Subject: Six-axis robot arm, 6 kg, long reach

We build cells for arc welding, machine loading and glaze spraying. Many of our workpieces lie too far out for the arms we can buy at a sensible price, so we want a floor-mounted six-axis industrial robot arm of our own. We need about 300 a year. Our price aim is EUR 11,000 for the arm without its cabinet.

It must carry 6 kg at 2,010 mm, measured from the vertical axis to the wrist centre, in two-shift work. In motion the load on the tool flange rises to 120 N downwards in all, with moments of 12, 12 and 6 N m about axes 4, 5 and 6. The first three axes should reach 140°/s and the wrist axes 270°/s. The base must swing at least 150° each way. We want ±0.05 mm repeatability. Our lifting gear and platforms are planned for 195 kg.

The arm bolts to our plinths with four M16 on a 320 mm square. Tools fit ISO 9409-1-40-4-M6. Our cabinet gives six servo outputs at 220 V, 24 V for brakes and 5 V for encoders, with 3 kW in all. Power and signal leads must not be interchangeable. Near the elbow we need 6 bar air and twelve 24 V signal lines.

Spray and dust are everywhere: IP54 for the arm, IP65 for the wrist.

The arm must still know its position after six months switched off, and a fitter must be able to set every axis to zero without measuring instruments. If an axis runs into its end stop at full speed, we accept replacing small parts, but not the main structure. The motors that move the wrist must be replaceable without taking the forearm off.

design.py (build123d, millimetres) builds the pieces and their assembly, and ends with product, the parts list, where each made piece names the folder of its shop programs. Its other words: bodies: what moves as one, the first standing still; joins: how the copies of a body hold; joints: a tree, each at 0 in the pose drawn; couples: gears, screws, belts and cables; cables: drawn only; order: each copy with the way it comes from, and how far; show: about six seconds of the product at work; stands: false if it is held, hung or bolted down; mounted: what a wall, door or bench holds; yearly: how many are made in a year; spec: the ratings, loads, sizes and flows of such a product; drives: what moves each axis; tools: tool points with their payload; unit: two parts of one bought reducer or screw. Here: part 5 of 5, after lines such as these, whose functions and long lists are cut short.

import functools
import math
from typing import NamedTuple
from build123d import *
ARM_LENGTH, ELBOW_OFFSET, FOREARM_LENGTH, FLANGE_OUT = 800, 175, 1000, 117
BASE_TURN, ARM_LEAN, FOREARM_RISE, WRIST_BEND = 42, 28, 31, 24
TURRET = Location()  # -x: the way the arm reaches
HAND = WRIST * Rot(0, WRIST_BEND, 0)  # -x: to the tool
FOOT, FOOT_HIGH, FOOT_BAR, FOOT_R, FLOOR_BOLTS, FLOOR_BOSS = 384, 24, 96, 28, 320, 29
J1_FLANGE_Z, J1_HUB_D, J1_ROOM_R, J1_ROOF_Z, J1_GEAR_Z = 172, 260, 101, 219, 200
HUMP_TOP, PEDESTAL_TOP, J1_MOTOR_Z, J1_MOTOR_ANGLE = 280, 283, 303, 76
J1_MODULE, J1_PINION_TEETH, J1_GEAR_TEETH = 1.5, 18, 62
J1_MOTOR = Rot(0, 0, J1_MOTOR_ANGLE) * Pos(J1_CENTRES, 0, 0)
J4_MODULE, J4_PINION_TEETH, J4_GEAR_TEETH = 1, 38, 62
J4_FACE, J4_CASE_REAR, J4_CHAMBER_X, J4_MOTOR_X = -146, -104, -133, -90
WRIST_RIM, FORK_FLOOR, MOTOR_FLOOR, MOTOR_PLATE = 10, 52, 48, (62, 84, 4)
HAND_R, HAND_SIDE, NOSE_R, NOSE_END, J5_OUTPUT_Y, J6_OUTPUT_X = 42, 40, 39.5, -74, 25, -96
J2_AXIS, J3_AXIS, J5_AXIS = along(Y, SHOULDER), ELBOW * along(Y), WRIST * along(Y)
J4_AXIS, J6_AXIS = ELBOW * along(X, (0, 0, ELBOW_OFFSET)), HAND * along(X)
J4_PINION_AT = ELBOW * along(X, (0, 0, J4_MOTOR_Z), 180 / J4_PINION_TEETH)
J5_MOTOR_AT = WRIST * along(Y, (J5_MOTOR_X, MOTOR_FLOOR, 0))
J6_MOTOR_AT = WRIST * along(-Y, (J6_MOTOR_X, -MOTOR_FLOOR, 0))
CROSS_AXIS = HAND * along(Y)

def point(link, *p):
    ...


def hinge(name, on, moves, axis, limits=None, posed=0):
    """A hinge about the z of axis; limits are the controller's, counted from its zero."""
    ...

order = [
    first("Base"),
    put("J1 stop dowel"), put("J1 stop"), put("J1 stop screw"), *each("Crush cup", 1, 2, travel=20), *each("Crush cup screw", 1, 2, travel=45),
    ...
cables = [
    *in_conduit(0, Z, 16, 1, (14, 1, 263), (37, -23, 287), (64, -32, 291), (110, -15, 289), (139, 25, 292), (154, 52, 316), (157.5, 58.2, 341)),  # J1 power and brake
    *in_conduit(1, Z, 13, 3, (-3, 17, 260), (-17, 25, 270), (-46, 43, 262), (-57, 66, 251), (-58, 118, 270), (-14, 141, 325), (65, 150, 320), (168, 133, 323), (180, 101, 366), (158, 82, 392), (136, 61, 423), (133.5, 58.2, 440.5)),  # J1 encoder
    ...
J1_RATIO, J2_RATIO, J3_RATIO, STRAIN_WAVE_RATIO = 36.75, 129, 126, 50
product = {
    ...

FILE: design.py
    # J1, J2 and J3 meet their stops 1 to 3 degrees beyond the controller's limits, and the stops bear the drives' peak torque.
    # At full speed and reach, J1 or J2 brings up to 500 J with its rotor, and J3 up to 100 J: a cup folds, and the lugs, dowels and castings stay elastic. Cup and buffer are then renewed.
    "joints": [
        hinge("J1", "base", "turret", TURRET, (-165, 165), -BASE_TURN),
        hinge("J2", "turret", "upper arm", J2_AXIS, (-135, 80), ARM_LEAN),
        hinge("J3", "upper arm", "elbow", J3_AXIS, (-81, 155), FOREARM_RISE - ARM_LEAN),
        hinge("J4", "elbow", "forearm", J4_AXIS, (-180, 180)),
        hinge("J5", "forearm", "hand", J5_AXIS, (-130, 130), WRIST_BEND),
        hinge("J6", "hand", "flange", J6_AXIS, (-360, 360)),
        hinge("J1 centre gear", "turret", "J1 centre gear", Pos(0, 0, J1_GEAR_Z)),
        hinge("J1 rotor", "turret", "J1 rotor", J1_MOTOR * Pos(0, 0, J1_MOTOR_Z)),
        hinge("J2 rotor", "turret", "J2 rotor", J2_AXIS),
        hinge("J3 rotor", "elbow", "J3 rotor", J3_AXIS),
        hinge("J4 gear", "elbow", "J4 gear", J4_AXIS * Pos(0, 0, J4_CASE_REAR)),
        hinge("J4 rotor", "elbow", "J4 rotor", J4_PINION_AT * Pos(0, 0, J4_MOTOR_X)),
        hinge("J5 input", "forearm", "J5 input", J5_AXIS * Pos(0, 0, FORK_FLOOR)),
        hinge("J5 rotor", "forearm", "J5 rotor", J5_MOTOR_AT),
        hinge("J6 input", "hand", "J6 input", J6_AXIS * Pos(0, 0, NOSE_END)),
        hinge("J6 cross shaft", "hand", "J6 cross shaft", CROSS_AXIS * Pos(0, 0, -HAND_SIDE)),
        hinge("J6 rotor", "forearm", "J6 rotor", J6_MOTOR_AT * Rot(180, 0, 0)),
    ],
    "couples": [
        {"follows": "J1 centre gear", "drive": "J1", "ratio": -J1_RATIO, "between": ["J1 reducer input-1", "J1 reducer carrier-1"], "unit": True},
        {"follows": "J1 rotor", "drive": "J1 centre gear", "ratio": -J1_GEAR_TEETH / J1_PINION_TEETH, "between": ["J1 pinion-1", "J1 centre gear-1"]},
        {"follows": "J2 rotor", "drive": "J2", "ratio": J2_RATIO, "between": ["J2 reducer input-1", "J2 reducer carrier-1"], "unit": True},
        {"follows": "J3 rotor", "drive": "J3", "ratio": -J3_RATIO, "between": ["J3 reducer input-1", "J3 reducer carrier-1"], "unit": True},
        {"follows": "J4 gear", "drive": "J4", "ratio": -STRAIN_WAVE_RATIO, "between": ["J4 wave generator-1", "J4 reducer output-1"], "unit": True},
        {"follows": "J4 rotor", "drive": "J4 gear", "ratio": -J4_GEAR_TEETH / J4_PINION_TEETH, "between": ["J4 pinion-1", "J4 gear-1"]},
        {"follows": "J5 input", "drive": "J5", "ratio": -STRAIN_WAVE_RATIO, "between": ["J5 wave generator-1", "J5 reducer output-1"], "unit": True},
        {"follows": "J5 rotor", "drive": "J5 input", "between": ["Small pulley-1", "Large pulley-1"], "belt": "J5 belt-1"},
        {"follows": "J6 input", "drive": "J6", "ratio": -STRAIN_WAVE_RATIO, "between": ["J6 wave generator-1", "J6 reducer output-1"], "unit": True},
        {"follows": "J6 cross shaft", "drive": "J6 input", "ratio": -1, "between": ["Mitre gear-1", "Mitre gear-2"]},
        # The J6 rotor also turns one for one with J5, which carries the cross shaft round
        {"follows": "J6 rotor", "drive": "J6 cross shaft", "between": ["Small pulley-2", "Small pulley-3"], "belt": "J6 belt-1"},
    ],
    # The lesser of the reducer's rating and the motor's torque times ratio times efficiency (0.8 cycloidal, 0.65 strain wave).
    # J2's peak tilts J1 by 2340 Nm with the loaded arm level. The controller's ramps of 0.2 s or more keep the tilt under 2100 Nm in every pose.
    "drives": [
        {"joint": "J1", "by": ["J1 motor case-1", "J1 rotor-1"], "rated": 486, "peak": 1225, "speed": 160, "brake": True},
        {"joint": "J2", "by": ["J2 motor case-1", "J2 rotor-1"], "rated": 784, "peak": 1960, "speed": 160, "brake": True},
        {"joint": "J3", "by": ["J3 motor case-1", "J3 rotor-1"], "rated": 242, "peak": 612, "speed": 160, "brake": True},
        {"joint": "J4", "by": ["J4 motor case-1", "J4 rotor-1"], "rated": 39, "peak": 98, "speed": 300, "brake": True},
        {"joint": "J5", "by": ["Wrist motor case-1", "Wrist rotor-1"], "rated": 16, "peak": 34, "speed": 300, "brake": True},
        {"joint": "J6", "by": ["Wrist motor case-2", "Wrist rotor-2"], "rated": 7, "peak": 18, "speed": 500, "brake": True, "with": "J5"},
    ],
    "tools": [{"on": "Tool flange-1", "at": point(HAND, -FLANGE_OUT, 0, 0), "payload_kg": 6}],
    "cables": cables,
    "order": order,
    "show": [
        {"move": {"J1": -35, "J2": -62, "J3": -8, "J5": -75}, "seconds": 1.5},
        {"move": {"J2": -75, "J3": -14, "J5": -56, "J6": 180}, "seconds": 0.8},
        {"move": {"J1": 130, "J2": -30, "J3": 15, "J4": 90, "J5": 40}, "seconds": 1.6},
        {"move": {"J2": -70, "J3": -12, "J4": 0, "J5": -62, "J6": -200}, "seconds": 1.2},
        {"move": {"J1": 0, "J2": 0, "J3": 0, "J5": 0, "J6": 0}, "seconds": 1.5},
    ],
    "stands": False,
    "mounted": ["Base-1"],
    "spec": {"grams": 195000, "volts": 220, "watts": 3000, "ip": 54, "mates": [["Tool flange-1", "PCD 40"], ["Base-1", f"holes {FLOOR_BOLTS}"]],
             "loads": [{"on": "Tool flange-1", "newtons": 120, "way": [0, 0, -1]}, *({"joint": j, "newton_metres": t} for j, t in (("J4", 12), ("J5", 12), ("J6", 6)))]},
}
